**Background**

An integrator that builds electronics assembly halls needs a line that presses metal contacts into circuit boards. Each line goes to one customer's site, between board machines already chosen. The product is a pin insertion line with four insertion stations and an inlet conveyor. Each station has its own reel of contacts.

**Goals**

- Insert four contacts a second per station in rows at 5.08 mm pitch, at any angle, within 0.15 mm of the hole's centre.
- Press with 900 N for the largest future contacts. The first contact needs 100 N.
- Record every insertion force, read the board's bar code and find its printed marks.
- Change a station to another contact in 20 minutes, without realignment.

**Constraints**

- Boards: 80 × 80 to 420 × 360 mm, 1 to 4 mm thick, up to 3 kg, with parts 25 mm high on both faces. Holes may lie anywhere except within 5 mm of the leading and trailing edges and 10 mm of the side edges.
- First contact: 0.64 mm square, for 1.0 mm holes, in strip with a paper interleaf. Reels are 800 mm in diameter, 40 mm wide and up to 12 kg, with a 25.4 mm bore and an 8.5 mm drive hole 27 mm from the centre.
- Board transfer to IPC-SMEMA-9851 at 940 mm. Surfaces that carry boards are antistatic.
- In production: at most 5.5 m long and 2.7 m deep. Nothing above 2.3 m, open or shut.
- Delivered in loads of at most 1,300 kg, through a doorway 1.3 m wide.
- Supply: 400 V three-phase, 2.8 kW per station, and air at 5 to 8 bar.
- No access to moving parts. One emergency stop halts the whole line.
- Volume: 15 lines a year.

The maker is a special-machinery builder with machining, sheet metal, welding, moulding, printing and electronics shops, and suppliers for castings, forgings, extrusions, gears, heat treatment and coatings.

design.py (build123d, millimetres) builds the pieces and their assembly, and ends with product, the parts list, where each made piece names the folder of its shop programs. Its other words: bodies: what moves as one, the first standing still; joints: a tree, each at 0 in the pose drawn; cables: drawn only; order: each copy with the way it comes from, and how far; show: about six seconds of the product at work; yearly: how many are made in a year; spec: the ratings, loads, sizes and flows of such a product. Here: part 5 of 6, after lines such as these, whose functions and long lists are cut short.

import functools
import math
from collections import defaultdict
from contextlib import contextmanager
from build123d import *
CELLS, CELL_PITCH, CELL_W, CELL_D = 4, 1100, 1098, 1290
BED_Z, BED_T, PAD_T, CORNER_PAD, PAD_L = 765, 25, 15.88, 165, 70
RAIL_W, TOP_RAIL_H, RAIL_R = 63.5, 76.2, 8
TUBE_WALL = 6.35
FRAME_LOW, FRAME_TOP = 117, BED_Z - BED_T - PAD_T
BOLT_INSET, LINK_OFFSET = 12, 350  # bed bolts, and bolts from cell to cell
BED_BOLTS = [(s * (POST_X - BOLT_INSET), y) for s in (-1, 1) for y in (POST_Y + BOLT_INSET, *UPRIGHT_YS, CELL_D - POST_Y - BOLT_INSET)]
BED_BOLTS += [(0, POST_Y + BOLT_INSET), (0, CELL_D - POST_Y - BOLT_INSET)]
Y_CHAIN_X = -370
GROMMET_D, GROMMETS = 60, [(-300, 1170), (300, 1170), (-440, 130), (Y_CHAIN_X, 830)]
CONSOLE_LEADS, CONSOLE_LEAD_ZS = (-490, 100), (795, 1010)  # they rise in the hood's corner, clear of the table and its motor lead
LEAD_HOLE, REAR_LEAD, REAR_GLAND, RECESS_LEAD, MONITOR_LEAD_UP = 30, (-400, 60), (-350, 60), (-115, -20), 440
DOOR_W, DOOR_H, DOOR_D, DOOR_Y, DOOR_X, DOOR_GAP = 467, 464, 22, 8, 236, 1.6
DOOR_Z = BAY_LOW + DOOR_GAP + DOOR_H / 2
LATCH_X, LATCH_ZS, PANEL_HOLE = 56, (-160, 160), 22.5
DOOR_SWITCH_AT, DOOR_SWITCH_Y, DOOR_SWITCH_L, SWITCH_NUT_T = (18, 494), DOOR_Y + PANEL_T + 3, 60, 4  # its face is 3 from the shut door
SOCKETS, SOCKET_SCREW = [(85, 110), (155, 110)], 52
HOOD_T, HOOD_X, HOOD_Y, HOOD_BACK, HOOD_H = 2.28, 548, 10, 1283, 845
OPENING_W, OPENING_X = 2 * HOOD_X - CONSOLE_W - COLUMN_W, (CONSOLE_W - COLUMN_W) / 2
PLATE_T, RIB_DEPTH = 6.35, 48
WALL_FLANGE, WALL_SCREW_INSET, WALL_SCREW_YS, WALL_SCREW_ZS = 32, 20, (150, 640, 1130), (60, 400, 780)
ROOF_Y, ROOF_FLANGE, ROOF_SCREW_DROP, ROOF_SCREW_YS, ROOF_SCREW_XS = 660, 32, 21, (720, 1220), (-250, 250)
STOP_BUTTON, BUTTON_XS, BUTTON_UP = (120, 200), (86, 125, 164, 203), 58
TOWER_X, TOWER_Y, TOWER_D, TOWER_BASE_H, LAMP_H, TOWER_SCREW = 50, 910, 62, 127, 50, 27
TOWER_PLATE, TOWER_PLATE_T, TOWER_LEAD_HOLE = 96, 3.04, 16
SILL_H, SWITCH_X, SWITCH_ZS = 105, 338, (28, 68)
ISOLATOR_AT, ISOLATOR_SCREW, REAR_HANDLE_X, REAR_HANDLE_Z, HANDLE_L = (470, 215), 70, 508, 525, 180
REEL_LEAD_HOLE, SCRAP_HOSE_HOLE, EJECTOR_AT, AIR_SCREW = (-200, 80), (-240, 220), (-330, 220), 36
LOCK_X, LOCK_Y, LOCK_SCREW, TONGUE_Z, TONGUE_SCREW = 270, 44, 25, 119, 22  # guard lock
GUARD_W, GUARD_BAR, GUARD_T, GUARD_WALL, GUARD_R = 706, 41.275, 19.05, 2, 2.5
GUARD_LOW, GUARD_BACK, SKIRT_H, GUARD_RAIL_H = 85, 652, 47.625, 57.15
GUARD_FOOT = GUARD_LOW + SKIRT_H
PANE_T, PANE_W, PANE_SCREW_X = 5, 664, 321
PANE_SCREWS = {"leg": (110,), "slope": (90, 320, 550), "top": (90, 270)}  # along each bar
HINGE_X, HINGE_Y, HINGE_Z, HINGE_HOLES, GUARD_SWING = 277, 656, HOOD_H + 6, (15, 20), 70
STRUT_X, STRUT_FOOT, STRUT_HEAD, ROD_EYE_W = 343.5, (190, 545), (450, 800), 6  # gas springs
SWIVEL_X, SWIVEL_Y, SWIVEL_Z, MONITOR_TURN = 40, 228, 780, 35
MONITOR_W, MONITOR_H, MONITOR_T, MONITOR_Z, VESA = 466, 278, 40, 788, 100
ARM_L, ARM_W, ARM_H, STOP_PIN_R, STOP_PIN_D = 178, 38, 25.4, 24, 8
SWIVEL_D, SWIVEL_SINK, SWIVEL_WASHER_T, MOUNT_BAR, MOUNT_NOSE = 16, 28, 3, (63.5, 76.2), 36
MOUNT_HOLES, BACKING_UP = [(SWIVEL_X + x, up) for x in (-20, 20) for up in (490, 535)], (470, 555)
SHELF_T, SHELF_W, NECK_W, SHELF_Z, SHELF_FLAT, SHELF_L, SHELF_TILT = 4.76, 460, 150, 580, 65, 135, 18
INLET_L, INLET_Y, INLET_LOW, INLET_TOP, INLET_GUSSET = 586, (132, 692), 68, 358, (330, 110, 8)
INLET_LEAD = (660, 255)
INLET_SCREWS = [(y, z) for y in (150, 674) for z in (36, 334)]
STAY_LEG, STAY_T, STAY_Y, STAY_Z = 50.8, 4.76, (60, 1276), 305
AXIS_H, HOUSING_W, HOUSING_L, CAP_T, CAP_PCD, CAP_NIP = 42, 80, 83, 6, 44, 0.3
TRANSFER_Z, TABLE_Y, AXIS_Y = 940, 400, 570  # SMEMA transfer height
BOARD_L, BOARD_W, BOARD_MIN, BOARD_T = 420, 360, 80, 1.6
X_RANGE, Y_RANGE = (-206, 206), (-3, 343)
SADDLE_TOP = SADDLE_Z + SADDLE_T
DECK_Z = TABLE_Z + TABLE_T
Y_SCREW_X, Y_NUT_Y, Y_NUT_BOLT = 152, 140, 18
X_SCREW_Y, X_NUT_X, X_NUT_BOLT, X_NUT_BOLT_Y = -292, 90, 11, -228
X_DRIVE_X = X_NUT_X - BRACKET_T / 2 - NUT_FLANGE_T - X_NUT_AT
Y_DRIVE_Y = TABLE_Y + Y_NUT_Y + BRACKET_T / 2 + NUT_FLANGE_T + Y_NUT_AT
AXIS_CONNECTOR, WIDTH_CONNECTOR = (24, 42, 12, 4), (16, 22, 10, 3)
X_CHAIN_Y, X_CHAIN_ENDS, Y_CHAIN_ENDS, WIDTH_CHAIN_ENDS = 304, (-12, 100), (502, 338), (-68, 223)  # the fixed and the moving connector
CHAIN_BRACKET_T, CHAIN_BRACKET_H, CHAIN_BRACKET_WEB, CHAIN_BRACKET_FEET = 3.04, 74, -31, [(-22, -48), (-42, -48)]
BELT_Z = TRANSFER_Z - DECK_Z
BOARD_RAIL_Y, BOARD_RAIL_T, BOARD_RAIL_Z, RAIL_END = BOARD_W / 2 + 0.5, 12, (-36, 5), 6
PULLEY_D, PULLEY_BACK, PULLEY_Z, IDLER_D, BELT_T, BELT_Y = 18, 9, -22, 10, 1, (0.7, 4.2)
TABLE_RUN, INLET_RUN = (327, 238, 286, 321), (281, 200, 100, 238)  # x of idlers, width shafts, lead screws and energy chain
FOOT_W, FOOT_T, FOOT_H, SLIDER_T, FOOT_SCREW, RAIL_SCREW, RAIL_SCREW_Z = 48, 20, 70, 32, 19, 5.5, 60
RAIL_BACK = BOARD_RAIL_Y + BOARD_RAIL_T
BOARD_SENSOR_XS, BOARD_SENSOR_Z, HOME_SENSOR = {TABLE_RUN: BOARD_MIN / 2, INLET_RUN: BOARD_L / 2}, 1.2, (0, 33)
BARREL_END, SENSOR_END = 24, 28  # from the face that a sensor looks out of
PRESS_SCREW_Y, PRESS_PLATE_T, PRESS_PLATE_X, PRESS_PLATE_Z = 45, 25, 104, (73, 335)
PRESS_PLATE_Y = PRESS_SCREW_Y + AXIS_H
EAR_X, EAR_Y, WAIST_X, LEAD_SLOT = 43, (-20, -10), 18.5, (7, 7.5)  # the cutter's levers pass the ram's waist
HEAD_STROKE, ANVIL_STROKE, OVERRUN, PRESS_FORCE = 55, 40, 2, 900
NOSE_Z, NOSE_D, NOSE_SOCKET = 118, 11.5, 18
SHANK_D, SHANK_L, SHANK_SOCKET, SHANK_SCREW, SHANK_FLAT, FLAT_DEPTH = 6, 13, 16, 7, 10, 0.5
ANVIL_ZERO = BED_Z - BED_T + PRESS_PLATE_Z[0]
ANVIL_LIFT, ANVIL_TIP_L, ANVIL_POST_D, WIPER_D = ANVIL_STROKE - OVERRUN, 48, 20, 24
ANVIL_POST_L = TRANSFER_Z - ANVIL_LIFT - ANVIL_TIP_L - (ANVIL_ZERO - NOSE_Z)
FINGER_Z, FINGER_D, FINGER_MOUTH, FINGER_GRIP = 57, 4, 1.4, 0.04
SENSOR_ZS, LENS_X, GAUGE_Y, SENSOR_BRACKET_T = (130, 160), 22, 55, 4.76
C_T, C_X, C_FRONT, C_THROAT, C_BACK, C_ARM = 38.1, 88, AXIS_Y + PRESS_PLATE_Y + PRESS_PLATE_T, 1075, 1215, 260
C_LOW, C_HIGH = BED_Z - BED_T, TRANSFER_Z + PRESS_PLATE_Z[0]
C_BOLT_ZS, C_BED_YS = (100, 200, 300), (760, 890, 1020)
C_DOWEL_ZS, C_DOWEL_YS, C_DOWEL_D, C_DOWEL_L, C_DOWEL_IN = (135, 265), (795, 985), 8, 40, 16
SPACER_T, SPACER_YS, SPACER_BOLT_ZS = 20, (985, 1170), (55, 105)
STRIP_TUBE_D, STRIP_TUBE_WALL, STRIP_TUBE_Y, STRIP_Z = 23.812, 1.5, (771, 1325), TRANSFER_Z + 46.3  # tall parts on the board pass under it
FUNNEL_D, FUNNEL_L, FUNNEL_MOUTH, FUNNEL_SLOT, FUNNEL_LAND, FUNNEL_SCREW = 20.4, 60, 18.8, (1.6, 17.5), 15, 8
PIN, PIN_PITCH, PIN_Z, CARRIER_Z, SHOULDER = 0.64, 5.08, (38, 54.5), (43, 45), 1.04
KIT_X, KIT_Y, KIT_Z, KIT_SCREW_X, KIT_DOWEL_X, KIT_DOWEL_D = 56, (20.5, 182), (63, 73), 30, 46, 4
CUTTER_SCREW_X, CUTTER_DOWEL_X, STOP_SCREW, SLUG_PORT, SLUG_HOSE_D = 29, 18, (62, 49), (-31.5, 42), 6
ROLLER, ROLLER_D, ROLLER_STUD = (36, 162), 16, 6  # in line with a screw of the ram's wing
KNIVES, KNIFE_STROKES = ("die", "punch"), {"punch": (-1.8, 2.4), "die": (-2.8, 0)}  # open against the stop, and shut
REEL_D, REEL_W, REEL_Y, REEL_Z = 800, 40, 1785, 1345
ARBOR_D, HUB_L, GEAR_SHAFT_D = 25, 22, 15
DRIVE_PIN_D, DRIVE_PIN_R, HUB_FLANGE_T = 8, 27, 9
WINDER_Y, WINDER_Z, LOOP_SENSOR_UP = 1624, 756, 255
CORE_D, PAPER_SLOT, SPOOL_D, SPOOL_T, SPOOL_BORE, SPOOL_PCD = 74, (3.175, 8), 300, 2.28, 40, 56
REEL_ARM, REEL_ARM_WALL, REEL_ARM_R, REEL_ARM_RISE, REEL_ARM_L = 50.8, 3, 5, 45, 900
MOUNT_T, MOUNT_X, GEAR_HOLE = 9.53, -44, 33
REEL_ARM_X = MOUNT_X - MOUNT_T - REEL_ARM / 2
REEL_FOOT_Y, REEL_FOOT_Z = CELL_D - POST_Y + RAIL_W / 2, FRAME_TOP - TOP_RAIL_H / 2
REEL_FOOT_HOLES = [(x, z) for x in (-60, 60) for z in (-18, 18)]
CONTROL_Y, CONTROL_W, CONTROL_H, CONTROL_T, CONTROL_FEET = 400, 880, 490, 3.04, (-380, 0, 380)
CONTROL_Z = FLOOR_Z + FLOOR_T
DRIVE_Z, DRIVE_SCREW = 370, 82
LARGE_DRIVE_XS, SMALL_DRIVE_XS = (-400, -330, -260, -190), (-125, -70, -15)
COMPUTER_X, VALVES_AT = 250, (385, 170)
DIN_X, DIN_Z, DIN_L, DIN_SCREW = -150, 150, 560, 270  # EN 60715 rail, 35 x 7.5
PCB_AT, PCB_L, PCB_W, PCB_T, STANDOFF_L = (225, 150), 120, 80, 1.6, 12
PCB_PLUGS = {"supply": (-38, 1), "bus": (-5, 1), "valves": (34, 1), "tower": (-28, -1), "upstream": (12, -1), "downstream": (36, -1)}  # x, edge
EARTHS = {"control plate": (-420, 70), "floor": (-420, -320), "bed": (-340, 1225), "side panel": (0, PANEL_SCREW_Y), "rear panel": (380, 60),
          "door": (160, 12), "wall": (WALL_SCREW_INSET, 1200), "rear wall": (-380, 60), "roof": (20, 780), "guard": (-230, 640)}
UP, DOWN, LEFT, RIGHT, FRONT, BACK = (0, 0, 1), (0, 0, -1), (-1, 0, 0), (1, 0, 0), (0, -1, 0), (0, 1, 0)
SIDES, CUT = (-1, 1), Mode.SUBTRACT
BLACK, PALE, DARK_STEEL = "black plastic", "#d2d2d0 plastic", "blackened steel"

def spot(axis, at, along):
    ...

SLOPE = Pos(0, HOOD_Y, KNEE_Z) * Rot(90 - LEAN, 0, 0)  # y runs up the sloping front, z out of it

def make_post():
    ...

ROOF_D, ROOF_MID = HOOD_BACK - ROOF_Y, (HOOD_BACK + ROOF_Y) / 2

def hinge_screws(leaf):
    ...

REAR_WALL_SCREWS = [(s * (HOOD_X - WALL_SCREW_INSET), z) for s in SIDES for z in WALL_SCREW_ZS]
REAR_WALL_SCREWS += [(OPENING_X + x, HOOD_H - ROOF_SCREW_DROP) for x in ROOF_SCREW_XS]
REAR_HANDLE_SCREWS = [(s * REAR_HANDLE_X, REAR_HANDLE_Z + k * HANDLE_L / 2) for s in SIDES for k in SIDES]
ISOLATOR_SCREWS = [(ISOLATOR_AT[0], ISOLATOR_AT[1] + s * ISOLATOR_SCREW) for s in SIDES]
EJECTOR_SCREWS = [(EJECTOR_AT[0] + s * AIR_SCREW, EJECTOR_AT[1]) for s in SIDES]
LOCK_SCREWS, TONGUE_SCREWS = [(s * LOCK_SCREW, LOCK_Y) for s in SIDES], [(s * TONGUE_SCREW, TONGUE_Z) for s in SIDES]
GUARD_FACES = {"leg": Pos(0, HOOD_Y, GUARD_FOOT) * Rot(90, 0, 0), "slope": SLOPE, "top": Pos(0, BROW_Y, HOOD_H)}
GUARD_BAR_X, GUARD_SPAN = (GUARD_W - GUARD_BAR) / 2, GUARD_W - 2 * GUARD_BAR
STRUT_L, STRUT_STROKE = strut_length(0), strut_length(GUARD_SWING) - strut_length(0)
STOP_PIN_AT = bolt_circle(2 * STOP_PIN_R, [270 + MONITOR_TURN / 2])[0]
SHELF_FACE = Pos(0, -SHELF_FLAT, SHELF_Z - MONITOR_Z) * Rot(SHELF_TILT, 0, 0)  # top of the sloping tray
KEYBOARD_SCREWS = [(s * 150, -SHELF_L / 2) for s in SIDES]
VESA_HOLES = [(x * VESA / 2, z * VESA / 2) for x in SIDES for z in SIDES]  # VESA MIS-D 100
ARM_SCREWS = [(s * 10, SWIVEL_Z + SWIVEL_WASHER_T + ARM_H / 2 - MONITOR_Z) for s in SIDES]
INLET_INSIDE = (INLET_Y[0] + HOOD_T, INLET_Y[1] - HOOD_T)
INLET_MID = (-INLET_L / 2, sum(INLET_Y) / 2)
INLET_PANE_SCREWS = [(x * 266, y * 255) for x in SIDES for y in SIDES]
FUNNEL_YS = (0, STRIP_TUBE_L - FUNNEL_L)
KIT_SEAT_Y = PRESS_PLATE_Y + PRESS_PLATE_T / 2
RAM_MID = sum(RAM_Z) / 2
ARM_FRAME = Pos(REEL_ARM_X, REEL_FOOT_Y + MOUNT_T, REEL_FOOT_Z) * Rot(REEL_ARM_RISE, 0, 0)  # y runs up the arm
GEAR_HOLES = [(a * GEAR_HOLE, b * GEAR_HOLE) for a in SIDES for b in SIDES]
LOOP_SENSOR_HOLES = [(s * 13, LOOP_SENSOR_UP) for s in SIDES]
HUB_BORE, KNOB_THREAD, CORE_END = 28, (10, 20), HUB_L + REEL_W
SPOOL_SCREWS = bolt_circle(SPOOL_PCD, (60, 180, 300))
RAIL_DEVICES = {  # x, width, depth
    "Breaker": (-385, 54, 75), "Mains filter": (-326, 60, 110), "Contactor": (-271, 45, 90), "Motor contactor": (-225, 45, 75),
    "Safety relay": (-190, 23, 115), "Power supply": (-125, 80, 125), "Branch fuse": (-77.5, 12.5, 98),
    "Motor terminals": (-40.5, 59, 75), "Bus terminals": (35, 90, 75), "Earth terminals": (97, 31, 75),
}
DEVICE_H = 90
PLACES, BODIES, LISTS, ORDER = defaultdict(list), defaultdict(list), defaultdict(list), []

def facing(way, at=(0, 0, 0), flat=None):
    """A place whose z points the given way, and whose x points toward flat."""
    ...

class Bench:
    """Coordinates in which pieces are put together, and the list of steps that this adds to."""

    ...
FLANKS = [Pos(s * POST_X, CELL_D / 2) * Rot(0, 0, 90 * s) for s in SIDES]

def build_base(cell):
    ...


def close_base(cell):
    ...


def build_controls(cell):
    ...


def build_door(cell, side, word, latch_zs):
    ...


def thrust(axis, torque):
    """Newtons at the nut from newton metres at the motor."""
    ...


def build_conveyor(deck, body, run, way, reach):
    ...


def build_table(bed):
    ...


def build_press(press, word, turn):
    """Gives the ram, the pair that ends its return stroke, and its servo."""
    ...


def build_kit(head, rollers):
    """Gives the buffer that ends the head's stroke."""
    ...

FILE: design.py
def build_sensors(head):
    for s, word in zip(SIDES, ("left", "right")):  # together the cameras see the whole length of the board
        outward, inward, outside = (s, 0, 0), (-s, 0, 0), s * (PRESS_PLATE_X + SENSOR_BRACKET_T)
        with head.group(f"{word} camera", FRONT, 140) as mount:
            mount.put("Sensor bracket", "frame", UP, Pos(s * (PRESS_PLATE_X + SENSOR_BRACKET_T / 2), 0))
            mount.put("Camera", "frame", inward, Pos(s * PRESS_PLATE_X, 0) * Rot(0, 0, 90 + 90 * s))
            mount.screws("Cap", 5, 12, "frame", outward, outside, [(0, z) for z in SENSOR_ZS])
            if s > 0:
                mount.put("Thickness gauge", "frame", outward, Pos(outside, GAUGE_Y))
                mount.screws("Cap", 5, 12, "frame", inward, PRESS_PLATE_X, [(GAUGE_Y, z) for z in SENSOR_ZS])
        head.screws("Cap", 5, 12, "frame", outward, outside, [(KIT_SEAT_Y, z) for z in SENSOR_ZS])


HEAD, ANVIL = Pos(0, AXIS_Y, TRANSFER_Z), Pos(0, AXIS_Y, ANVIL_ZERO) * Rot(0, 180, 0)


def bolt_press_unit(unit, cheek, side):
    """Both units are dowelled to the same cheek, which puts finger and anvil in line."""
    back = PRESS_PLATE_Y + PRESS_PLATE_T
    unit.several("Frame dowel", "frame", FRONT, [facing(FRONT, (side * C_X, back + C_DOWEL_IN, z)) for z in C_DOWEL_ZS], press=cheek)
    unit.screws("Cap", 10, 45, "frame", FRONT, PRESS_PLATE_Y, [(s * C_X, z) for s in SIDES for z in C_BOLT_ZS])


def build_press_frame(bed, plate):
    """Gives the right cheek."""
    spacer_bolts = [(y, STRIP_Z + z) for y in SPACER_YS for z in SPACER_BOLT_ZS]
    with bed.group("C-frame", BACK, 650) as frame:
        frame.put("Frame cheek", "frame", UP, Pos(-C_X, C_FRONT, C_LOW))
        frame.several("Frame spacer", "frame", RIGHT, [Pos(0, y, STRIP_Z) for y in SPACER_YS])
        frame.screws("Cap", 8, 55, "frame", LEFT, -C_X - C_T / 2, spacer_bolts)
        right = frame.put("Frame cheek", "frame", RIGHT, Pos(C_X, C_FRONT, C_LOW))
        frame.screws("Cap", 8, 55, "frame", RIGHT, C_X + C_T / 2, spacer_bolts)
        with frame.at(Pos(0, STRIP_TUBE_Y[0], STRIP_Z)).group("strip tube", BACK, 450) as guide:
            guide.put("Strip tube", "frame", UP)
            for y, way in zip(FUNNEL_YS, (FRONT, BACK)):
                guide.put("Strip funnel", "frame", way, Pos(0, y), FUNNEL_L + 10)
        frame.screws("Button", 3, 8, "frame", RIGHT, STRIP_TUBE_D / 2, [(STRIP_TUBE_Y[0] + y + FUNNEL_SCREW, STRIP_Z) for y in FUNNEL_YS])
        frame.screws("Set", 5, 8, "frame", DOWN, STRIP_Z - STRIP_TUBE_D / 2 - 8, [(0, y) for y in SPACER_YS])
    for pin, y in zip(("Frame dowel", "Diamond pin"), C_DOWEL_YS):  # a round pin places each cheek, and a diamond pin sets it square
        bed.several(pin, "frame", UP, [Pos(s * C_X, y, C_LOW - C_DOWEL_IN) for s in SIDES], 120, press=plate)
    bed.screws("Cap", 10, 45, "frame", UP, BED_Z, [(s * C_X, y) for s in SIDES for y in C_BED_YS], then=(0, 0, 60))

    anvil = bed.at(ANVIL)
    buffer = anvil.put("Anvil buffer", "frame", UP, Pos(0, PRESS_SCREW_Y, PRESS_PLATE_Z[0]), glue=plate)
    with anvil.group("anvil unit", UP, 300) as press:
        ram, home, servo = build_press(press, "anvil", "anvil turn")
    bolt_press_unit(anvil, right, -1)
    anvil.joint("slide", "anvil", "frame", (0, 0, RAM_MID), DOWN, [home, (ram, buffer)], range=[-OVERRUN, ANVIL_STROKE])
    anvil.drive("anvil", servo, thrust("Anvil", 2.4), thrust("Anvil", 7.2), 500, brake=True)
    anvil.put("Anvil post", "anvil turn", DOWN, facing(DOWN, (0, 0, NOSE_Z)), 110)
    anvil.at(Rot(0, 0, 180)).set_screw(4, 4, "anvil turn", NOSE_D, NOSE_Z + SHANK_SCREW)
    tip = anvil.put("Anvil tip", "anvil turn", DOWN, facing(DOWN, (0, 0, NOSE_Z - ANVIL_POST_L)), 100)
    anvil.set_screw(4, 6, "anvil turn", SHANK_D, NOSE_Z - ANVIL_POST_L + SHANK_SCREW)
    LISTS["loads"].append({"on": tip, "newtons": PRESS_FORCE, "way": list(DOWN), "at": bed.point((0, AXIS_Y, TRANSFER_Z - ANVIL_LIFT))})
    return right


def build_head(bed, cheek):
    head = bed.at(HEAD)
    with head.group("head unit", FRONT, 150) as press:
        ram, home, servo = build_press(press, "head", "finger")
        finger = press.put("Insertion finger", "finger", DOWN, facing(DOWN, (0, 0, NOSE_Z)))
        press.set_screw(3, 3, "finger", SHANK_D, NOSE_Z + SHANK_SCREW)
        rollers = []
        for knife, s in zip(KNIVES, SIDES):
            stud = press.at(facing(BACK, (s * ROLLER[0], EAR_Y[1], ROLLER[1])))
            rollers.append(stud.pair(("Follower stud", "head"), ("Follower roller", f"{knife} roller"), UP, travel=20)[1])
            press.detour((s * 60, 0, 0))
            press.put("Follower nut", "head", FRONT, facing(FRONT, (s * ROLLER[0], EAR_Y[0], ROLLER[1])))
            stud.joint("hinge", f"{knife} roller", "head")
        buffer = build_kit(press, rollers)
    bolt_press_unit(head, cheek, 1)
    build_sensors(head)
    head.joint("slide", "head", "frame", (0, 0, RAM_MID), UP, [(ram, buffer), home], range=[-HEAD_STROKE, OVERRUN])
    head.drive("head", servo, thrust("Head", 3.2), thrust("Head", 9.6), 1000, brake=True)
    LISTS["tools"].append({"on": finger, "at": head.point((0, 0, FINGER_Z)), "payload_kg": 0.01})
    LISTS["loads"].append({"on": finger, "newtons": PRESS_FORCE, "way": list(UP), "at": head.point((0, 0, FINGER_Z))})


def press_wall_nuts(side, wall, inward):
    side.clinch_nuts(5, wall, FRONT, HOOD_BACK - HOOD_T, [(inward * WALL_SCREW_INSET, z) for z in WALL_SCREW_ZS])
    side.earth_stud(wall, HOOD_T, UP, 0, (inward * EARTHS["wall"][0], EARTHS["wall"][1]))


def build_hood(hood, with_inlet):
    rib_x = lambda s: OPENING_X + s * (OPENING_W + PLATE_T) / 2
    with hood.group("console side", UP, 900) as side:
        wall = side.put("Left wall", "frame", UP, Pos(-HOOD_X, 0))
        console = side.at(Pos(-HOOD_X, 0))
        press_wall_nuts(console, wall, 1)
        skin = console.put("Console", "frame", (0, -1, 1), weld=wall)
        rib = side.put("Hood rib", "frame", RIGHT, Pos(rib_x(-1), 0), weld=skin)
        console.at(SLOPE).put("Console backing", "frame", DOWN, Pos(0, 0, -HOOD_T), weld=[wall, rib])
        if with_inlet:
            console.put("Wall stay", "frame", RIGHT, Pos(HOOD_T, 0, STAY_Z), weld=wall)
            console.grommet(wall, facing(LEFT, (0, *INLET_LEAD)))
        stop = console.at(facing(FRONT, (STOP_BUTTON[0], HOOD_Y, STOP_BUTTON[1])))
        stop.put("Stop disc", "frame", UP)
        stop.put("Stop button", "frame", UP, Pos(0, 0, 2))
        stop.put("Ring nut", "frame", DOWN, Pos(0, 0, -HOOD_T))
        slope = console.at(SLOPE)
        slope.grommet(skin, Pos(SWIVEL_X, MONITOR_LEAD_UP))
        slope.put("Pilot lamp", "frame", UP, Pos(BUTTON_XS[0], BUTTON_UP))
        slope.several("Push button", "frame", UP, [Pos(x, BUTTON_UP) for x in BUTTON_XS[1:]])
        slope.several("Ring nut", "frame", DOWN, [Pos(x, BUTTON_UP, -HOOD_T) for x in BUTTON_XS])
        tower = console.at(Pos(TOWER_X, TOWER_Y, HOOD_H))
        tower.clinch_nuts(5, skin, DOWN, -HOOD_T, [(0, s * TOWER_SCREW) for s in SIDES])
        tower.put("Tower plate", "frame", UP)
        tower.put("Tower base", "frame", UP, Pos(0, 0, TOWER_PLATE_T))
        tower.screws("Button", 5, 16, "frame", UP, TOWER_PLATE_T + 6, [(0, s * TOWER_SCREW) for s in SIDES])
        for k, colour in enumerate(("Green", "Yellow", "Blue", "Red")):
            tower.put(f"{colour} tier", "frame", UP, Pos(0, 0, TOWER_PLATE_T + TOWER_BASE_H + k * LAMP_H))
        mount = console.at(Pos(SWIVEL_X, SWIVEL_Y, SWIVEL_Z))
        pin = mount.put("Stop pin", "frame", UP, Pos(*STOP_PIN_AT, -16), press=mount.put("Monitor block", "frame", FRONT))
        slope.screws("Button", 8, 20, "frame", DOWN, -HOOD_T - PLATE_T, MOUNT_HOLES, then=(0, -100, -100))
    with hood.group("column side", UP, 900) as side:
        wall = side.put("Right wall", "frame", UP, Pos(HOOD_X, 0))
        press_wall_nuts(side.at(Pos(HOOD_X, 0)), wall, -1)
        skin = side.put("Column skin", "frame", (0, -1, 1), Pos(HOOD_X, 0), weld=wall)
        side.put("Hood rib", "frame", LEFT, Pos(rib_x(1), 0), weld=skin)
    for s in SIDES:
        hood.screws("Button", 6, 12, "frame", UP, HOOD_T, [(s * (HOOD_X - WALL_SCREW_INSET), y) for y in WALL_SCREW_YS], then=(-s * 330, 0, 330))
    if with_inlet:
        build_inlet(Bench("inlet", hood.place * Pos(-HOOD_X, 0), hood.steps))

    opening = hood.at(Pos(OPENING_X, 0))
    with opening.group("roof", UP) as top:
        roof = top.put("Roof", "frame", UP, Pos(0, ROOF_MID, HOOD_H) * Rot(-90, 0, 0))
        top.clinch_nuts(5, roof, DOWN, HOOD_H - HOOD_T, hinge_screws(1))
        top.clinch_nuts(5, roof, FRONT, HOOD_BACK - HOOD_T, [(x, HOOD_H - ROOF_SCREW_DROP) for x in ROOF_SCREW_XS])
        top.earth_stud(roof, HOOD_T, RIGHT, -OPENING_W / 2, (EARTHS["roof"][1], HOOD_H - EARTHS["roof"][0]))
    for s in SIDES:
        opening.screws("Button", 5, 8, "frame", (-s, 0, 0), s * (OPENING_W / 2 - HOOD_T), [(y, HOOD_H - ROOF_SCREW_DROP) for y in ROOF_SCREW_YS], then=(0, 0, -50))
    with opening.at(Pos(0, HOOD_Y)).group("sill", FRONT) as front:
        sill = front.put("Sill", "frame", UP)
        front.clinch_nuts(4, sill, BACK, GUARD_T + HOOD_T, [(SWITCH_X, z) for z in SWITCH_ZS])
    opening.screws("Button", 4, 10, "frame", UP, HOOD_T, [(x, HOOD_Y + 7) for x in ROOF_SCREW_XS])
    opening.put("Guard switch", "frame", FRONT, Pos(SWITCH_X, HOOD_Y + GUARD_T))
    opening.screws("Button", 4, 20, "frame", FRONT, HOOD_Y + GUARD_T - 15, [(SWITCH_X, z) for z in SWITCH_ZS])
    lock = opening.at(Pos(LOCK_X, 0))
    lock.put("Guard lock", "frame", UP, travel=120)
    lock.screws("Cap", 5, 16, "frame", UP, 6, LOCK_SCREWS, then=(0, 0, 130))
    build_guard(opening, sill)
    with hood.at(Pos(0, HOOD_BACK)).group("rear wall", BACK) as rear:
        wall = rear.put("Rear wall", "frame", UP)
        rear.earth_stud(wall, HOOD_T, FRONT, HOOD_T, EARTHS["rear wall"])
        for hole in (REEL_LEAD_HOLE, SCRAP_HOSE_HOLE):
            rear.grommet(wall, facing(BACK, spot("Y", hole, HOOD_T)))
        rear.several("Rear handle", "frame", BACK, [facing(BACK, (s * REAR_HANDLE_X, HOOD_T, REAR_HANDLE_Z), UP) for s in SIDES])
        rear.screws("Button", 6, 12, "frame", FRONT, 0, REAR_HANDLE_SCREWS)
        for name, at in (("Isolator", ISOLATOR_AT), ("Scrap ejector", EJECTOR_AT)):
            rear.put(name, "frame", BACK, Pos(spot("Y", at, HOOD_T)))
        rear.screws("Button", 5, 10, "frame", FRONT, 0, ISOLATOR_SCREWS + EJECTOR_SCREWS)
    hood.screws("Button", 5, 8, "frame", BACK, HOOD_BACK + HOOD_T, REAR_WALL_SCREWS)
    build_monitor(hood.at(Pos(SWIVEL_X - HOOD_X, SWIVEL_Y) * Rot(0, 0, MONITOR_TURN)), pin)


def build_guard(opening, sill):
    middle = HOOD_Y + GUARD_T / 2
    with opening.group("guard", (0, -1, 1)) as guard:
        skirt = guard.put("Guard skirt", "guard", UP, Pos(0, middle, GUARD_LOW + SKIRT_H / 2))
        rail = guard.put("Guard handle rail", "guard", UP, Pos(0, middle, GUARD_FOOT + GUARD_RAIL_H / 2))
        bars = {}
        for s in SIDES:
            bar = [skirt, rail]
            for which, face in GUARD_FACES.items():
                bar = bars[which, s] = guard.put(f"Guard {which} bar", "guard", (s, 0, 0), face * Pos(s * GUARD_BAR_X, 0, -GUARD_T / 2), weld=bar)
            guard.put("Guard lug", "guard", DOWN, Pos(s * (STRUT_X + (ROD_EYE_W + PLATE_T) / 2), *STRUT_HEAD), weld=bar)
        guard.put("Guard hinge rail", "guard", UP, Pos(0, GUARD_BACK - GUARD_BAR / 2, HOOD_H - GUARD_T / 2), weld=[bars["top", s] for s in SIDES])
        for (which, s), bar in bars.items():
            places = [facing(DOWN, (s * PANE_SCREW_X, y, -GUARD_T)) for y in PANE_SCREWS[which]]
            guard.at(GUARD_FACES[which]).several("Rivet nut", "guard", DOWN, places, 20, crimp=bar)
        tongue = guard.at(Pos(LOCK_X, 0))
        tongue.several("Rivet nut", "guard", BACK, [facing(BACK, spot("Y", at, HOOD_Y + GUARD_T)) for at in TONGUE_SCREWS], 20, crimp=skirt)
        tongue.put("Lock tongue", "guard", BACK)
        tongue.screws("Button", 4, 10, "guard", BACK, HOOD_Y + GUARD_T + 3, TONGUE_SCREWS)
        guard.put("Guard handle", "guard", FRONT, facing(FRONT, (0, HOOD_Y, GUARD_FOOT + GUARD_RAIL_H / 2)))
        guard.screws("Cap", 6, 12, "guard", BACK, HOOD_Y + GUARD_WALL, [(s * HANDLE_L / 2, GUARD_FOOT + GUARD_RAIL_H / 2) for s in SIDES], then=(0, 20, 0))
        guard.put("Guard pane", "guard", (0, 1, -0.1))
        for which, face in GUARD_FACES.items():
            guard.at(face).screws("Button", 4, 12, "guard", DOWN, -GUARD_T - PANE_T, [(s * PANE_SCREW_X, y) for s in SIDES for y in PANE_SCREWS[which]])
        guard.screws("Button", 5, 6, "guard", DOWN, HOOD_H - GUARD_T, [EARTHS["guard"]])
    for s in SIDES:
        opening.pair(("Hinge fixed leaf", "frame"), ("Hinge moving leaf", "guard"), UP, Pos(s * HINGE_X, HINGE_Y, HINGE_Z))
    for body, leaf in (("frame", 1), ("guard", -1)):
        opening.screws("Button", 5, 10, body, UP, HINGE_Z - 1, hinge_screws(leaf))
    for s, word in zip(SIDES, ("left", "right")):
        inward, tube, rod = (-s, 0, 0), f"{word} gas spring", f"{word} gas rod"
        place = facing((0, STRUT_HEAD[0] - STRUT_FOOT[0], STRUT_HEAD[1] - STRUT_FOOT[1]), (s * STRUT_X, *STRUT_FOOT))
        strut = opening.pair(("Gas spring tube", tube), ("Gas spring rod", rod), (0, 1, -1), place)
        opening.put("Tube pivot", "frame", inward, facing(inward, (s * OPENING_W / 2, *STRUT_FOOT)))
        opening.put("Rod pivot", "guard", inward, facing(inward, (s * (STRUT_X + ROD_EYE_W / 2), *STRUT_HEAD)))
        opening.at(place).joint("hinge", tube, "frame", axis=RIGHT)
        opening.at(place).joint("slide", rod, tube, range=[0, round(STRUT_STROKE, 2)])
        LISTS["loops"].append({"between": [opening.name(rod), opening.name("guard")], "at": opening.point((s * STRUT_X, *STRUT_HEAD)), "axis": list(RIGHT)})
    opening.joint("hinge", "guard", "frame", (0, HINGE_Y, HINGE_Z), LEFT, [(skirt, sill), strut],
                  range=[0, GUARD_SWING], holds_by=strut, after={opening.name("monitor"): -MONITOR_TURN})


def build_monitor(swivel, pin):
    arm_z = SWIVEL_Z + SWIVEL_WASHER_T
    swivel.put("Swivel washer", "frame", UP, Pos(0, 0, SWIVEL_Z))
    with swivel.group("monitor", UP) as panel:
        arm = panel.put("Monitor arm", "monitor", UP, Pos(0, 0, arm_z))
        neck = panel.at(Pos(0, -ARM_L, MONITOR_Z))
        neck.put("Keyboard shelf", "monitor", FRONT)
        neck.screws("Button", 6, 16, "monitor", FRONT, -SHELF_T, ARM_SCREWS)
        neck.at(SHELF_FACE).put("Keyboard", "monitor", UP)
        neck.at(SHELF_FACE).screws("Button", 4, 10, "monitor", DOWN, -SHELF_T, KEYBOARD_SCREWS)
        neck.pair(("Monitor", "monitor"), ("Monitor screen", "monitor"), FRONT, Pos(0, -SHELF_T))
        neck.screws("Button", 4, 10, "monitor", BACK, 0, VESA_HOLES)
    swivel.put("Swivel washer", "frame", UP, Pos(0, 0, arm_z + ARM_H))
    swivel.put("Wave washer", "frame", UP, Pos(0, 0, arm_z + ARM_H + SWIVEL_WASHER_T))
    swivel.put("Swivel pivot", "frame", UP, Pos(0, 0, SWIVEL_Z - SWIVEL_SINK), 100)
    swivel.joint("hinge", "monitor", "frame", (0, 0, arm_z), UP, [(pin, arm)] * 2, range=[-MONITOR_TURN, 0],
                 holds_by=[f"Swivel washer-{len(PLACES['Swivel washer'])}", arm])


def build_reel_unit(cell):
    with cell.group("reel unit", BACK) as unit:
        foot = unit.put("Reel arm foot", "frame", UP, Pos(REEL_ARM_X, REEL_FOOT_Y, REEL_FOOT_Z))
        arm = unit.put("Reel arm", "frame", BACK, ARM_FRAME, weld=foot)
        mounts = [unit.at(Pos(MOUNT_X, y, z) * Rot(REEL_ARM_RISE, 0, 0)) for y, z in ((REEL_Y, REEL_Z), (WINDER_Y, WINDER_Z))]
        for mount, plate in zip(mounts, ("Reel motor plate", "Winder plate")):
            mount.put(plate, "frame", RIGHT, weld=arm)
        reel, spool = shafts = [mount.at(facing(RIGHT, (-REEL_W / 2 - HUB_L - MOUNT_X, 0, 0))) for mount in mounts]
        drives = (("reel", "Reel motor", "Reel hub", (5, 10, 180)), ("paper winder", "Winder motor", "Paper spool", (0.6, 0.6, 360)))
        for mount, shaft, (body, name, carrier, ratings) in zip(mounts, shafts, drives):
            motor = mount.pair((name, "frame"), (f"{name} shaft", body), LEFT, facing(RIGHT, (-MOUNT_T, 0, 0)))
            mount.screws("Cap", 6, 50, "frame", LEFT, -MOUNT_T - 42, GEAR_HOLES)
            with shaft.group(f"{body} hub", UP) as rotor:
                core = rotor.put(carrier, body, UP)
                if shaft is reel:
                    rotor.put("Drive pin", body, UP, Pos(-DRIVE_PIN_R, 0, HUB_L - HUB_FLANGE_T), press=core)
                else:
                    rotor.put("Spool flange", body, DOWN, Pos(0, 0, HUB_L - SPOOL_T))
                    rotor.screws("Button", 4, 10, body, DOWN, HUB_L - SPOOL_T, SPOOL_SCREWS)
            shaft.set_screw(5, 10, body, GEAR_SHAFT_D, 9)
            shaft.joint("hinge", body, "frame")
            shaft.drive(body, motor, *ratings)
        spool.put("Spool flange", "paper winder", UP, Pos(0, 0, CORE_END))
        spool.put("Reel knob", "paper winder", UP, Pos(0, 0, CORE_END + SPOOL_T))
        mounts[1].put("Loop sensor", "frame", RIGHT)
        mounts[1].screws("Button", 4, 20, "frame", RIGHT, 12, LOOP_SENSOR_HOLES)
    cell.screws("Cap", 6, 16, "frame", BACK, REEL_FOOT_Y + MOUNT_T, [(REEL_ARM_X + x, REEL_FOOT_Z + z) for x, z in REEL_FOOT_HOLES])
    cell.put("Contact reel", "reel", RIGHT, facing(RIGHT, (-REEL_W / 2, REEL_Y, REEL_Z), UP))
    cell.put("Reel knob", "reel", RIGHT, facing(RIGHT, (REEL_W / 2, REEL_Y, REEL_Z)))


def build_inlet(wall):
    with wall.group("housing", LEFT) as inlet:
        front = inlet.put("Inlet side", "frame", UP, Pos(0, INLET_Y[0]))
        deck = inlet.at(Pos(-INLET_L / 2, TABLE_Y, DECK_Z - BED_Z))
        plate = deck.put("Inlet deck", "frame", BACK, weld=front)
        rear = inlet.put("Inlet side", "frame", BACK, Pos(0, INLET_INSIDE[1]), weld=plate)
        for k, (word, way) in enumerate((("floor", DOWN), ("top", UP))):
            with inlet.group(word, way, 300) as cover:
                sheet = cover.put(f"Inlet {word}", "frame", way, weld=[front, rear])
                cover.clinch_nuts(5, sheet, LEFT, -HOOD_T, INLET_SCREWS[k::2])
                if way == UP:
                    cover.at(Pos(*INLET_MID)).clinch_nuts(4, sheet, DOWN, INLET_TOP - HOOD_T, INLET_PANE_SCREWS)
        build_conveyor(deck, "frame", INLET_RUN, RIGHT, INLET_L)
        lid = inlet.at(Pos(*INLET_MID, INLET_TOP))
        lid.put("Inlet pane", "frame", UP)
        lid.screws("Button", 4, 10, "frame", UP, PANE_T, INLET_PANE_SCREWS)
    wall.screws("Button", 5, 8, "frame", RIGHT, HOOD_T, INLET_SCREWS[::2], then=(300, 0, 300))
    wall.screws("Button", 5, 12, "frame", RIGHT, HOOD_T + STAY_T, INLET_SCREWS[1::2], then=(300, 0, 0))
    wire_inlet(wall.at(Pos(HOOD_X, 0, -BED_Z)))


def stand_base(cell, linked):
    """The base is levelled, and bolted to the one before while both are still open."""
    with cell.group("base", RIGHT, 150) as base:
        build_base(base)
    for side in (FLANKS[0], Pos(-CELL_PITCH, 0) * FLANKS[1]) if linked else ():
        rail = cell.at(side * Pos(LINK_OFFSET, -RAIL_W / 2, FRAME_TOP - TOP_RAIL_H / 2))
        rail.put("Link spacer", "frame", UP, facing(FRONT), 100)
        rail.screws("Cap", 6, 30, "frame", BACK, TUBE_WALL, [(0, 0)], then=(0, RAIL_W, 0))


def fit_out(cell, linked):
    build_controls(cell)
    build_door(cell, -1, "left", (0,))
    build_door(cell, 1, "right", LATCH_ZS)
    with cell.group("bed", UP, 500) as bed:
        plate = bed.put("Bed", "frame", UP, Pos(0, 0, BED_Z))
        bed.put("Anvil wiper", "frame", UP, Pos(0, AXIS_Y, BED_Z), press=plate)
        bed.several("Cable sleeve", "frame", UP, [Pos(*at, BED_Z) for at in GROMMETS], snap=plate)
        bed.screws("Button", 5, 6, "frame", UP, BED_Z, [EARTHS["bed"]])
        build_table(bed)
        cheek = build_press_frame(bed, plate)
        build_conveyor(bed.at(Pos(0, TABLE_Y, DECK_Z)), "table X", TABLE_RUN, UP, 100)
        bed.put("Work board", "board", LEFT, Pos(0, TABLE_Y, TRANSFER_Z), 560)
        bed.joint("slide", "board", "table X", (0, TABLE_Y, TRANSFER_Z), RIGHT, range=[0, 560], comes_out=True, lifts_off=True)
        build_head(bed, cheek)
    for bolts in (BED_BOLTS[:-1], BED_BOLTS[-1:]):
        cell.screws("Cap", 10, 40, "frame", UP, BED_Z, bolts)
    build_hood(cell.at(Pos(0, 0, BED_Z)), with_inlet=not linked)
    build_reel_unit(cell)
    close_base(cell)
    wire_cell(cell, linked)

# ======== Cables and hoses

MAINS, SERVO, SIGNAL, AIR, EARTH = "black rubber", "#d9731a rubber", "#5c6064 rubber", "#30343a plastic", "#9bb52a rubber"
DRIVE_TOP, DRIVE_LOW = CONTROL_Z + DRIVE_Z + 72, CONTROL_Z + DRIVE_Z - 72
DEVICE_TOP, DEVICE_LOW = CONTROL_Z + DIN_Z + DEVICE_H / 2, CONTROL_Z + DIN_Z - DEVICE_H / 2


def on(body, *points):
    return [(*point, body) for point in points]


def riser(sleeve, dx, dy, low, high):
    """Up through one of the sleeves in the bed."""
    x, y = GROMMETS[sleeve]
    return [(x + dx, y + dy, low), (x + dx, y + dy, high)]


def to_console(lane, dx, dy, low, high=CONSOLE_LEAD_ZS[1]):
    """Through the front sleeve, along the bed into the hood's corner, and up there."""
    (x, y), level = CONSOLE_LEADS, CONSOLE_LEAD_ZS[0]
    return [*riser(2, dx, dy, low, level), *[(x + lane[0], y + lane[1], z) for z in (level, high)]]


def rolling_loop(low, high, way, body):
    """The half circle of an energy chain, from the end of its lower run to that of its upper one."""
    radius = (high[2] - low[2]) / 2
    return [(*(Vector(end) + Vector(way) * radius), body, radius) for end in (low, high)]


def from_drive(x, y, lane):
    return [(x, y, DRIVE_TOP), (x, y, lane)]


def from_device(name, dx, y, lane):
    x = RAIL_DEVICES[name][0] + dx
    return [(x, y, DEVICE_TOP if lane > DEVICE_TOP else DEVICE_LOW), (x, y, lane)]


def from_board(plug, lane):
    x, edge = PCB_PLUGS[plug]
    y = CONTROL_Y + CONTROL_T - STANDOFF_L - PCB_T - 4
    return [(PCB_AT[0] + x, y, CONTROL_Z + PCB_AT[1] + edge * (PCB_W / 2 - 3)), (PCB_AT[0] + x, y, lane)]


def wire_power(cell):
    def link(d, finish, start, end):
        cell.cable(d, finish, *start, *end[::-1])

    cell.cable(13, MAINS, (455, 1335, 862), (455, 1335, 8), (455, 1480, 8), (100, 1480, 8))  # five cores of 2.5 mm2
    cell.cable(12, MAINS, (470, 1261, 980), (470, 1170, 980), *riser(1, 0, 0, 980, 200), (466, 900, 200), (466, 250, 200),
               (-385, 250, 170), *from_device("Breaker", 0, 372, 170)[::-1])
    link(6, MAINS, from_device("Breaker", 12, 385, 365), from_device("Mains filter", 0, 385, 365))
    link(6, MAINS, from_device("Mains filter", 10, 385, 205), from_device("Contactor", 0, 385, 205))
    link(6, MAINS, from_device("Mains filter", -10, 360, 195), from_device("Power supply", 0, 360, 195))
    cell.cable(6, MAINS, *from_device("Contactor", 0, 350, 375), (LARGE_DRIVE_XS[0] - 15, 350, 375), (LARGE_DRIVE_XS[0] - 15, 350, DRIVE_LOW))
    drives = (*LARGE_DRIVE_XS, *SMALL_DRIVE_XS)
    for d, finish, y, xs in ((5, MAINS, 300, drives), (4, SIGNAL, 285, drives), (4, SIGNAL, 270, (*drives, COMPUTER_X - 80))):  # power, safe torque off, motion bus
        for a, b in zip(xs, xs[1:]):
            cell.cable(d, finish, (a + 5, y, DRIVE_LOW), (a + 5, y, 402), (b - 5, y, 402), (b - 5, y, DRIVE_LOW))
    cell.cable(4, SIGNAL, *from_device("Safety relay", 0, 312, DRIVE_LOW))
    link(6, SIGNAL, from_device("Power supply", 5, 385, 205), from_device("Branch fuse", 0, 385, 205))
    link(4, SIGNAL, from_device("Branch fuse", 0, 378, 360), from_device("Safety relay", 5, 378, 360))
    cell.cable(4, SIGNAL, *from_device("Branch fuse", 0, 330, DRIVE_LOW))  # logic and brakes, passed on with the motion bus
    link(4, SIGNAL, from_device("Safety relay", -5, 368, 360), from_device("Contactor", 10, 368, 360))
    link(4, SIGNAL, from_device("Safety relay", -5, 386, 360), from_device("Motor contactor", 0, 386, 360))
    link(4, SIGNAL, from_device("Safety relay", 5, 372, 195), from_device("Bus terminals", -30, 372, 195))  # brake now, and standstill
    link(5, SIGNAL, from_device("Branch fuse", 0, 352, 205), from_device("Motor contactor", 10, 352, 205))
    link(5, SIGNAL, from_device("Motor contactor", 10, 359, 372), from_device("Motor terminals", -22, 359, 372))
    link(4, SIGNAL, from_device("Branch fuse", 0, 364, 210), from_device("Bus terminals", -38, 364, 210))
    link(4, SIGNAL, from_device("Branch fuse", 0, 386, 385), from_board("supply", 385))
    cell.cable(4, SIGNAL, *from_device("Branch fuse", 0, 340, 392), (COMPUTER_X - 90, 340, 392), (COMPUTER_X - 90, 340, DRIVE_LOW))
    link(6, SIGNAL, from_device("Bus terminals", 30, 375, 370), from_board("bus", 370))
    cell.cable(4, SIGNAL, *from_device("Bus terminals", 38, 355, 400), (COMPUTER_X - 60, 355, 400), (COMPUTER_X - 60, 355, DRIVE_LOW))
    cell.cable(4, SIGNAL, *from_board("valves", 375), (VALVES_AT[0] - 12, 355, 375), (VALVES_AT[0] - 12, 355, CONTROL_Z + VALVES_AT[1] + 35))


def wire_earth(cell):
    """Each panel has its own lead from the earth terminals; the guard's comes from the roof."""
    aside = lambda s, y, z: [(s * 250, 280, 150), (s * 456, 280, 150), (s * 456, 500, 150), (s * 456, y, z)]
    up = lambda dx, dy, z: [*aside(-1, 1000, 150), *riser(0, dx, dy, 200, z)]
    routes = [
        [(-385, 300, 170)],  # the supply's earth core
        [(-420, 350, 160), (-420, 350, 204.75), (-420, 395, 204.75)],  # control plate
        [(-380, 325, 150), (-416, 325, 137)],  # floor
        *[[(s * 396, 140, 200), *on(f"{word} door", (s * 396, 80, 195), (s * 396, 24, 187))] for s, word in zip(SIDES, ("left", "right"))],
        *[[*aside(s, 645, 186), (s * 490, 645, 186)] for s in SIDES],  # side panels
        [*aside(-1, 1000, 150), (-380, 1150, 240.5), (-380, 1246.5, 240.5)],  # rear panel
        [*up(-21, 2, 800), (*EARTHS["bed"], 800), (*EARTHS["bed"], 768)],  # bed
        [*up(-13, 1, 830), (-330, 1200, 830), (-528, 1200, 830), (-528, 1200, 773)],  # left wall
        [*up(9, -8, 825), (-380, 1230, 825), (-380, 1277.5, 825)],  # rear wall
        [*up(10, -17, 1550), (-230, 900, 1550), (-230, 780, 1590), (-267, 780, 1590)],  # roof
        [*aside(1, 1000, 150), *riser(1, -8, -18, 200, 830), (528, 1200, 830), (528, 1200, 773)],  # right wall
    ]
    for k, route in enumerate(routes):
        cell.cable(4, EARTH, *from_device("Earth terminals", 6 * (k % 5 - 2), 352 + 12 * (k // 5), 170), *route)
    cell.cable(4, EARTH, (-267, 780, 1590), (-220, 760, 1570), (-149, 720, 1555), (-149, 665, 1555), *on("guard", (-149, 640, 1565), (-149, 640, 1588)))


def energy_chain(bench, sizes, fixed, moving, loop, way):
    """Its links, from connector to connector, are drawn as two side bands"""
    length, width, _, m = sizes
    band, along, beside_it = 2 * m, Vector(way) * (length / 2), Vector(UP).cross(Vector(way))
    for s in SIDES:
        shifted = lambda corner, ahead=Vector(): (*(Vector(corner[:3]) + ahead + beside_it * (s * (width - band) / 2)), *corner[3:])
        bench.cable(band, BLACK, shifted(fixed, along), *map(shifted, loop), shifted(moving, along))

def wire_conveyor(deck, body, run):
    """From the distribution box; the rear rail's lead and hose roll in a chain through the whole change of width."""
    (idler_x, shaft_x, lead_x, lane), (fixed, moving), (length, _, height, _) = run, WIDTH_CHAIN_ENDS, WIDTH_CONNECTOR
    motor_x, motor_z, low, high = idler_x - PULLEY_BACK, BELT_Z + PULLEY_Z, height / 2, BELT_Z + BOARD_RAIL_Z[1] - height / 2
    loop = lambda x: rolling_loop((x, moving + length / 2 + 2, low), (x, moving + length / 2 + 2, high), BACK, "width")
    to_front = lambda k: on(body, (-29, 241 + 4 * k, 12), (30 - lead_x, 251 + 4 * k, 7.5), (3 - lane - 4 * k, 251 + 4 * k, 7.5),
                            (3 - lane - 4 * k, -150, 7.5), (3 - lane - 4 * k, -224 - 4 * k, 44))
    to_rear = lambda k, x, y: [*to_front(k), *on(body, (x, -224 - 4 * k, 44), (x, -150, low)), *loop(x), *on("width", (x, y, high), (x - 60, y, high))]
    energy_chain(deck, WIDTH_CONNECTOR, (lane, fixed, low, body), (lane, moving, high, "width"), loop(lane), BACK)
    for s in SIDES:
        deck.cable(4, SIGNAL, *on(body, (s * 29, 256, 20), (s * (lead_x - 21), 256, 20)))  # width motor
        deck.cable(3, SIGNAL, *on(body, (s * 24, 256, 26), (s * 24, 256, 62), (s * shaft_x, 272, 62), (s * shaft_x, 272, HOME_SENSOR[1]),
                                  (s * shaft_x, RAIL_BACK + SLIDER_T + SENSOR_END, HOME_SENSOR[1])))
    deck.cable(4, SIGNAL, *to_rear(0, lane + 2, 195.5), *on("width", (60, 226, 81), (-motor_x, 226, 100), (-motor_x, 226, motor_z + 13)))  # rear belt motor
    deck.cable(4, SIGNAL, *to_front(2), *on(body, (motor_x - 60, -232, 44), (motor_x - 40, -232, motor_z), (motor_x - 13, -232, motor_z)))  # front belt motor
    sensor = [(BOARD_SENSOR_XS[run], y, BELT_Z + BOARD_SENSOR_Z) for y in (-236, -BOARD_RAIL_Y - SENSOR_END)]
    deck.cable(4, SIGNAL, *to_front(3), *on(body, (BOARD_SENSOR_XS[run], -236, 44), *sensor))
    if run == TABLE_RUN:  # air to both clamps
        deck.cable(4, AIR, *to_rear(1, lane - 2, 199.5), *on("width", (60, 246, 60), (0, 246, 60), (0, 218.5, 60)))
        deck.cable(4, AIR, *to_front(4), *on(body, (-60, -246, 60), (0, -246, 60), (0, -218.5, 60)))


def wire_table(cell):
    """Leads and hose reach the saddle in the Y chain, and the table in the X chain; a loop rolls half as far as its axis travels."""
    reach, lift = AXIS_CONNECTOR[0] / 2 + 3, AXIS_CONNECTOR[2] / 2
    y_low, y_high, x_low, x_high = (z + lift for z in (BED_Z, SADDLE_TOP + CHAIN_BRACKET_H, SADDLE_TOP, DECK_Z + CHAIN_BRACKET_H))
    (y_fixed, y_moving), lane = (TABLE_Y + y for y in Y_CHAIN_ENDS), TABLE_Y + X_CHAIN_Y
    y_turn, x_turn = y_moving + reach + Y_RANGE[1] / 2, X_CHAIN_ENDS[1] + reach + X_RANGE[1] / 2
    y_loop = lambda x: rolling_loop((x, y_turn, y_low), (x, y_turn, y_high), BACK, "frame")
    x_loop = lambda y: rolling_loop((x_turn, y, x_low), (x_turn, y, x_high), RIGHT, "table X")
    to_saddle = lambda dx, z, y: [*riser(3, dx, -14, z, y_low), *y_loop(Y_CHAIN_X + dx), (Y_CHAIN_X + dx, y, y_high, "table Y")]
    energy_chain(cell, AXIS_CONNECTOR, (Y_CHAIN_X, y_fixed, y_low), (Y_CHAIN_X, y_moving, y_high, "table Y"), y_loop(Y_CHAIN_X), BACK)
    energy_chain(cell, AXIS_CONNECTOR, (X_CHAIN_ENDS[0], lane, x_low, "table Y"), (X_CHAIN_ENDS[1], lane, x_high, "table X"), x_loop(lane), RIGHT)
    socket = (X_DRIVE_X - 163, TABLE_Y + X_SCREW_Y)
    cell.cable(8, SERVO, *from_drive(LARGE_DRIVE_XS[0], 300, 660), *to_saddle(-7, 660, 688),
               *on("table Y", (-432, 688, y_high), (-432, 688, 820), (-432, socket[1], 820), (-432, socket[1], 965), (*socket, 965), (*socket, SADDLE_TOP + AXIS_H + 52)))
    starts = (from_device("Motor terminals", -2, 360, 675), [(VALVES_AT[0] + 12, 340, 310), (VALVES_AT[0] + 12, 290, 310), (397, 290, 690)])
    for d, finish, s, start in zip((7, 6), (SIGNAL, AIR), SIDES, starts):
        (_, y, z), dx = start[-1], 4.5 + 3.5 * s
        cell.cable(d, finish, *start, (Y_CHAIN_X + dx, y, z), *to_saddle(dx, z, 694 + 4 * s), *on("table Y", (-280, 694 + 4 * s, y_high), (-280, lane + 4 * s, x_low)),
                   *x_loop(lane + 4 * s), *on("table X", (-8 * s, lane + 4 * s, x_high), (-8 * s, 648, x_high), (-8 * s, 648, DECK_Z + 26)))
    wire_conveyor(cell.at(Pos(0, TABLE_Y, DECK_Z)), "table X", TABLE_RUN)


def wire_axes(cell):
    _, head_drive, y_drive, anvil_drive = LARGE_DRIVE_XS
    finger_drive, feed_drive, turn_drive = SMALL_DRIVE_XS
    y_socket = Y_DRIVE_Y + 163
    cell.cable(8, SERVO, *from_drive(y_drive, 300, 645), (235, 300, 645), (235, 500, 645), (235, y_socket, 585), (Y_SCREW_X, y_socket, 585), (Y_SCREW_X, y_socket, 646))
    cell.cable(9, SERVO, *from_drive(head_drive, 300, 680), *riser(0, -10, 14, 680, 1413), (-75, 1184, 1413), (-75, 495, 1413), (0, 495, 1413), (0, 563, 1413))
    cell.cable(9, SERVO, *from_drive(anvil_drive, 330, 660), (anvil_drive, 495, 660), (anvil_drive, 495, 360), (0, 495, 360), (0, 563, 360))
    cell.cable(6, SERVO, *from_drive(finger_drive, 330, 695), *riser(0, 10, 15, 695, 1300), (-135, 1185, 1300), (-135, 435, 1300),
               *on("head", (-135, 435, 1090), (0, 435, 1090), (0, 485.4, 1090)))
    cell.cable(6, SERVO, *from_drive(turn_drive, 270, 680), *on("anvil", (0, 440, 663), (0, 485.4, 663)))
    cell.cable(5, SERVO, *from_drive(feed_drive, 330, 715), (284, 330, 715), *riser(1, -16, -8, 715, 1300), (55, 1162, 1300), (55, 800, 1300),
               (55, 800, 1083), (55, 753, 1083), (40.6, 738.5, 1083))
    hole = (REEL_LEAD_HOLE[0], BED_Z + REEL_LEAD_HOLE[1])
    ends = ([(-215, 1400, 845), (-215, REEL_Y, REEL_Z), (-178.5, REEL_Y, REEL_Z)], [(-215, WINDER_Y, WINDER_Z), (-178.5, WINDER_Y, WINDER_Z)],
            [(-194, 1340, 845), (-120, 1390, 990), (-38, 1390, 990), (-38, 1435.5, 944.5)])
    for k, (end, terminals) in enumerate(zip(ends, ("Motor terminals", "Motor terminals", "Bus terminals"))):  # reel motor, paper winder, loop sensor
        x = hole[0] + 6 * (k - 1)
        cell.cable(4, SIGNAL, *from_device(terminals, 6 * k - 5, 385, 705 + 6 * k), (-220, 385, 705 + 6 * k),
                   *riser(0, 19, 6 * (k - 1), 705 + 6 * k, hole[1]), (x, 1164 + 6 * k, hole[1]), (x, 1310, hole[1]), *end)


def wire_signals(cell):
    for k, (x, y) in enumerate(((-88, AXIS_Y), (93, AXIS_Y), (122, AXIS_Y + GAUGE_Y))):  # left and right camera, thickness gauge
        z = 1320 + 8 * k
        cell.cable(5, SIGNAL, *from_drive(292 + 8 * k, 330, 700), *riser(1, 8 * (k - 1), 19, 700, z), (x, 1189, z), (x, y, z), (x, y, 1112))
    cell.cable(3.5, SIGNAL, *from_device("Bus terminals", 22, 385, 725), (282, 385, 725), *riser(1, -18, 8, 725, 1290), (60, 1178, 1290), (60, 542, 1290),
               *on("head", (60, 542, 1155), (0, 542, 1155), (0, 556, 1155)))
    cell.cable(3.5, SIGNAL, *from_device("Bus terminals", 26, 352, 690), (61, 542, 690), *on("anvil", (61, 542, 598), (0, 542, 598), (0, 556, 598)))
    cell.cable(4, SIGNAL, *from_device("Safety relay", 0, 340, 365), (-190, 200, 365), (-428, 200, 365), *to_console((18, -15), 12, 0, 420, 965), (-428, 85, 965), (-428, 50, 965))
    cell.cable(4, SIGNAL, *from_device("Safety relay", 0, 320, 357), (-190, 210, 357), (-434, 210, 357), *riser(2, 6, -14, 420, 785), (-380, 64, 772),
               (419, 64, 772), (419, 54, 813), (419, 29, 813))
    for s in SIDES:  # door switches
        x, y, z = s * DOOR_SWITCH_AT[0], 319 + 3 * s, DOOR_SWITCH_AT[1]
        cell.cable(4, SIGNAL, *from_device("Safety relay", 6, y, 350), (x, y, 350), (x, 130, 350), (x, 130, z), (x, DOOR_SWITCH_Y + DOOR_SWITCH_L, z))
    lock_x = OPENING_X + LOCK_X - 15
    cell.cable(5, SIGNAL, *from_device("Safety relay", 6, 330, 373), (-184, 220, 373), (-425, 220, 373), *riser(2, 15, -8, 430, 786), (-370, 70, 772),
               (lock_x - 90, 70, 772), (lock_x - 50, LOCK_Y, 800), (lock_x, LOCK_Y, 800))  # guard lock
    for k, x in enumerate(BUTTON_XS):  # pilot lamp, start, stop, and the safety relay's reset
        x, start = x - HOOD_X, from_device("Safety relay", 6, 350, 382) if x == BUTTON_XS[-1] else from_device("Bus terminals", -35 + 5 * k, 355, 382)
        cell.cable(4, SIGNAL, *start, (start[1][0], 185, 382), (-450, 185, 382),
                   *to_console((5 * k - 8, -3 * k), -16 + 5 * k, 6, 430), (x, 116, 1059), (x, 72.5, 1082.4))
    cell.cable(6, SIGNAL, *from_drive(180, 270, 630), (180, 148, 630), *to_console((0, 25), 0, 18, 630), (-484, 200, 1200), (-508, 270, 1350),
               (-508, 270, 1410), (-508, 172, 1462), *on("monitor", (-505, 62, 1500), (-476, 17, 1500)))
    cell.cable(4, SIGNAL, *on("monitor", (-302, 116, 1414), (-302, 116, 1352), (-274, 76, 1348)))  # keyboard
    cell.cable(5, SIGNAL, *from_board("tower", 190), (-466, 386, 150), (-466, 1000, 200), *riser(0, 0, -18, 200, 1560), (-498, TOWER_Y, 1560), (-498, TOWER_Y, BED_Z + HOOD_H + TOWER_PLATE_T))
    cell.cable(4, SIGNAL, *from_device("Bus terminals", 30, 360, 210), (65, 150, 210), (440, 150, 210, "frame", 32), *on("right door", (359, 110, 293), (359, 68, 293)))
    for k, (x, z) in enumerate(SOCKETS):  # each lead has a port of its own, and hangs in a loop that the open door draws on
        port, sag = COMPUTER_X + 20 * k, 390 + 12 * k
        cell.cable(5, SIGNAL, (port, 240, 508), (port, 185, 508), (port, 185, sag), (440, 150, sag, "frame", 42),
                   *on("right door", (DOOR_X + x, 80, DOOR_Z + z), (DOOR_X + x, 28, DOOR_Z + z)))
    cell.cable(4, SIGNAL, *from_device("Safety relay", 0, 330, 210), (-190, 170, 210), (-400, 170, 210),
               *on("left door", (-400, 150, 402), (-121, 150, 402), (-121, 100, 402), (-121, 100, 475), (-150, 73, 475), (-176, 73, 475)))


def plumb_air(cell):
    cell.cable(8, AIR, (100, 1420, 5), (350, 1420, 5), (350, 1340, 240.5), (350, 1100, 240.5), (-466, 700, 240), (-466, 165, 240),
               *on("left door", (-400, 170, 388), (-126, 170, 388)), (-126, 90, 388, "left door", 26),
               *on("left door", (-340, 106, 335), (-340, 73, 380), (-340, 73, 412)))
    cell.cable(6, AIR, *on("left door", (-148, 73, 436), (-114, 73, 436), (-114, 73, 392), (-114, 180, 392), (-400, 180, 392)),
               (-400, 225, 310), (VALVES_AT[0] - 12, 225, 310), (VALVES_AT[0] - 12, 340, 310))
    (x, z), port = (SCRAP_HOSE_HOLE[0], BED_Z + SCRAP_HOSE_HOLE[1]), TRANSFER_Z + SLUG_PORT[1]
    to_ejector = lambda dx, y: [(x + dx, 1240, z), (x + dx, y, z), (EJECTOR_AT[0] + 26, y, z)]
    cell.cable(6, AIR, (VALVES_AT[0] + 28, 380, 305), (455, 380, 305), (455, 380, 732), (-250, 380, 732), *riser(0, -14, -10, 700, z), *to_ejector(-4, 1335))
    cell.cable(SLUG_HOSE_D, "clear", (SLUG_PORT[0], AXIS_Y + KIT_Y[0] - 8, port), (SLUG_PORT[0], 800, port), (-50, 900, z), (-50, 1240, z), *to_ejector(4, 1360))  # slugs


def thread_strip(cell):
    """From the reel, the contacts sag past the loop sensor into the tube, and the paper runs to its spool; both are drawn as cords"""
    cell.cable(1, "brass", (0, REEL_Y + 106, REEL_Z - 183), (0, 1480, 925), (0, 1370, STRIP_Z), (0, STRIP_TUBE_Y[0] - 4, STRIP_Z))
    cell.cable(1, "white paper", (0, REEL_Y + 157, REEL_Z - 141), (0, WINDER_Y + 31, WINDER_Z - 21))


def wire_cell(cell, linked):
    thread_strip(cell)
    wire_power(cell)
    wire_earth(cell)
    wire_table(cell)
    wire_axes(cell)
    wire_signals(cell)
    plumb_air(cell)
    handshake = [from_board("upstream", 210), from_board("downstream", 220)]
    stop_circuit = [from_device("Safety relay", 0, y, z) for y, z in ((320, 210), (312, 220))]
    for x, ends in ((394, handshake), (404, stop_circuit)) if linked else ():  # to the cell before
        here, there = ([*end, (end[1][0], 280, z), (475, 280, z), (475, 900, z), (x, 1100, z + 25), (x, 1340, z + 25)] for end in ends for z in end[1][2:])
        cell.cable(4, SIGNAL, *here, *[(x - CELL_PITCH, y, z) for x, y, z in there[::-1]])


def wire_inlet(cell):
    middle = -HOOD_X - INLET_L / 2
    cell.cable(6, SIGNAL, *from_device("Motor terminals", -2, 372, 665), (-240, 372, 665), *riser(0, 0, 0, 665, 1020), (-500, 1170, 1020), (-500, INLET_LEAD[0], 1020),
               (middle, INLET_LEAD[0], 1020), (middle, 650, DECK_Z + 26))
    wire_conveyor(cell.at(Pos(middle, TABLE_Y, DECK_Z)), "frame", INLET_RUN)


def parents_first(joints):
    parent = {joint["moves"]: joint["on"] for joint in joints}
    depth = lambda body: 1 + depth(parent[body]) if body in parent else 0
    return sorted(joints, key=lambda joint: depth(joint["moves"]))


def all_cells(seconds, moves):
    return {"move": {f"cell {number + 1} {joint}": value for number in range(CELLS) for joint, value in moves.items()}, "seconds": seconds}


CUT_TRAVEL, PRESS_TRAVEL = FINGER_Z - CARRIER_Z[1], FINGER_Z - (CARRIER_Z[1] - CARRIER_Z[0]) - BOARD_T
TURN_TRAVELS = (26, 42)  # the finger turns between these: the knives are open, and the contact's tail is above the board


def insertion(x, y, angle):
    """The table brings a hole to the axis; the finger takes the contact as it is cut, turns it, and presses it in against the anvil."""
    turn, (first, last) = lambda to: {"finger": to, "anvil turn": -to}, TURN_TRAVELS
    return [all_cells(0.6, {"table X": x, "table Y": y, "head": 0}),
            all_cells(0.15, {"head": -CUT_TRAVEL}),
            all_cells(0.1, {"head": -first}),
            all_cells(0.25, {"head": -last, "anvil": ANVIL_LIFT, **turn(angle)}),
            all_cells(0.15, {"head": -PRESS_TRAVEL}),
            all_cells(0.1, {"head": -last, "anvil": ANVIL_LIFT - 12}),
            all_cells(0.2, {"head": -first, "anvil": 0, **turn(0)})]


def clamps(travel):
    return {"front clamp": travel, "rear clamp": travel}


def convey(way):
    turn = math.degrees(way / (PULLEY_D / 2 + BELT_T))
    return {"board": way, "front belt": turn, "rear belt": -turn}


for stage in (stand_base, fit_out):
    for index in range(CELLS):
        stage(Bench(f"cell {index + 1}", Pos((index + 0.5) * CELL_PITCH, 0), ORDER), linked=index > 0)

if __name__ == "__main__":
    assembly = Compound(children=[
        *[place * make_post() for place in PLACES["Post"]],  # Post
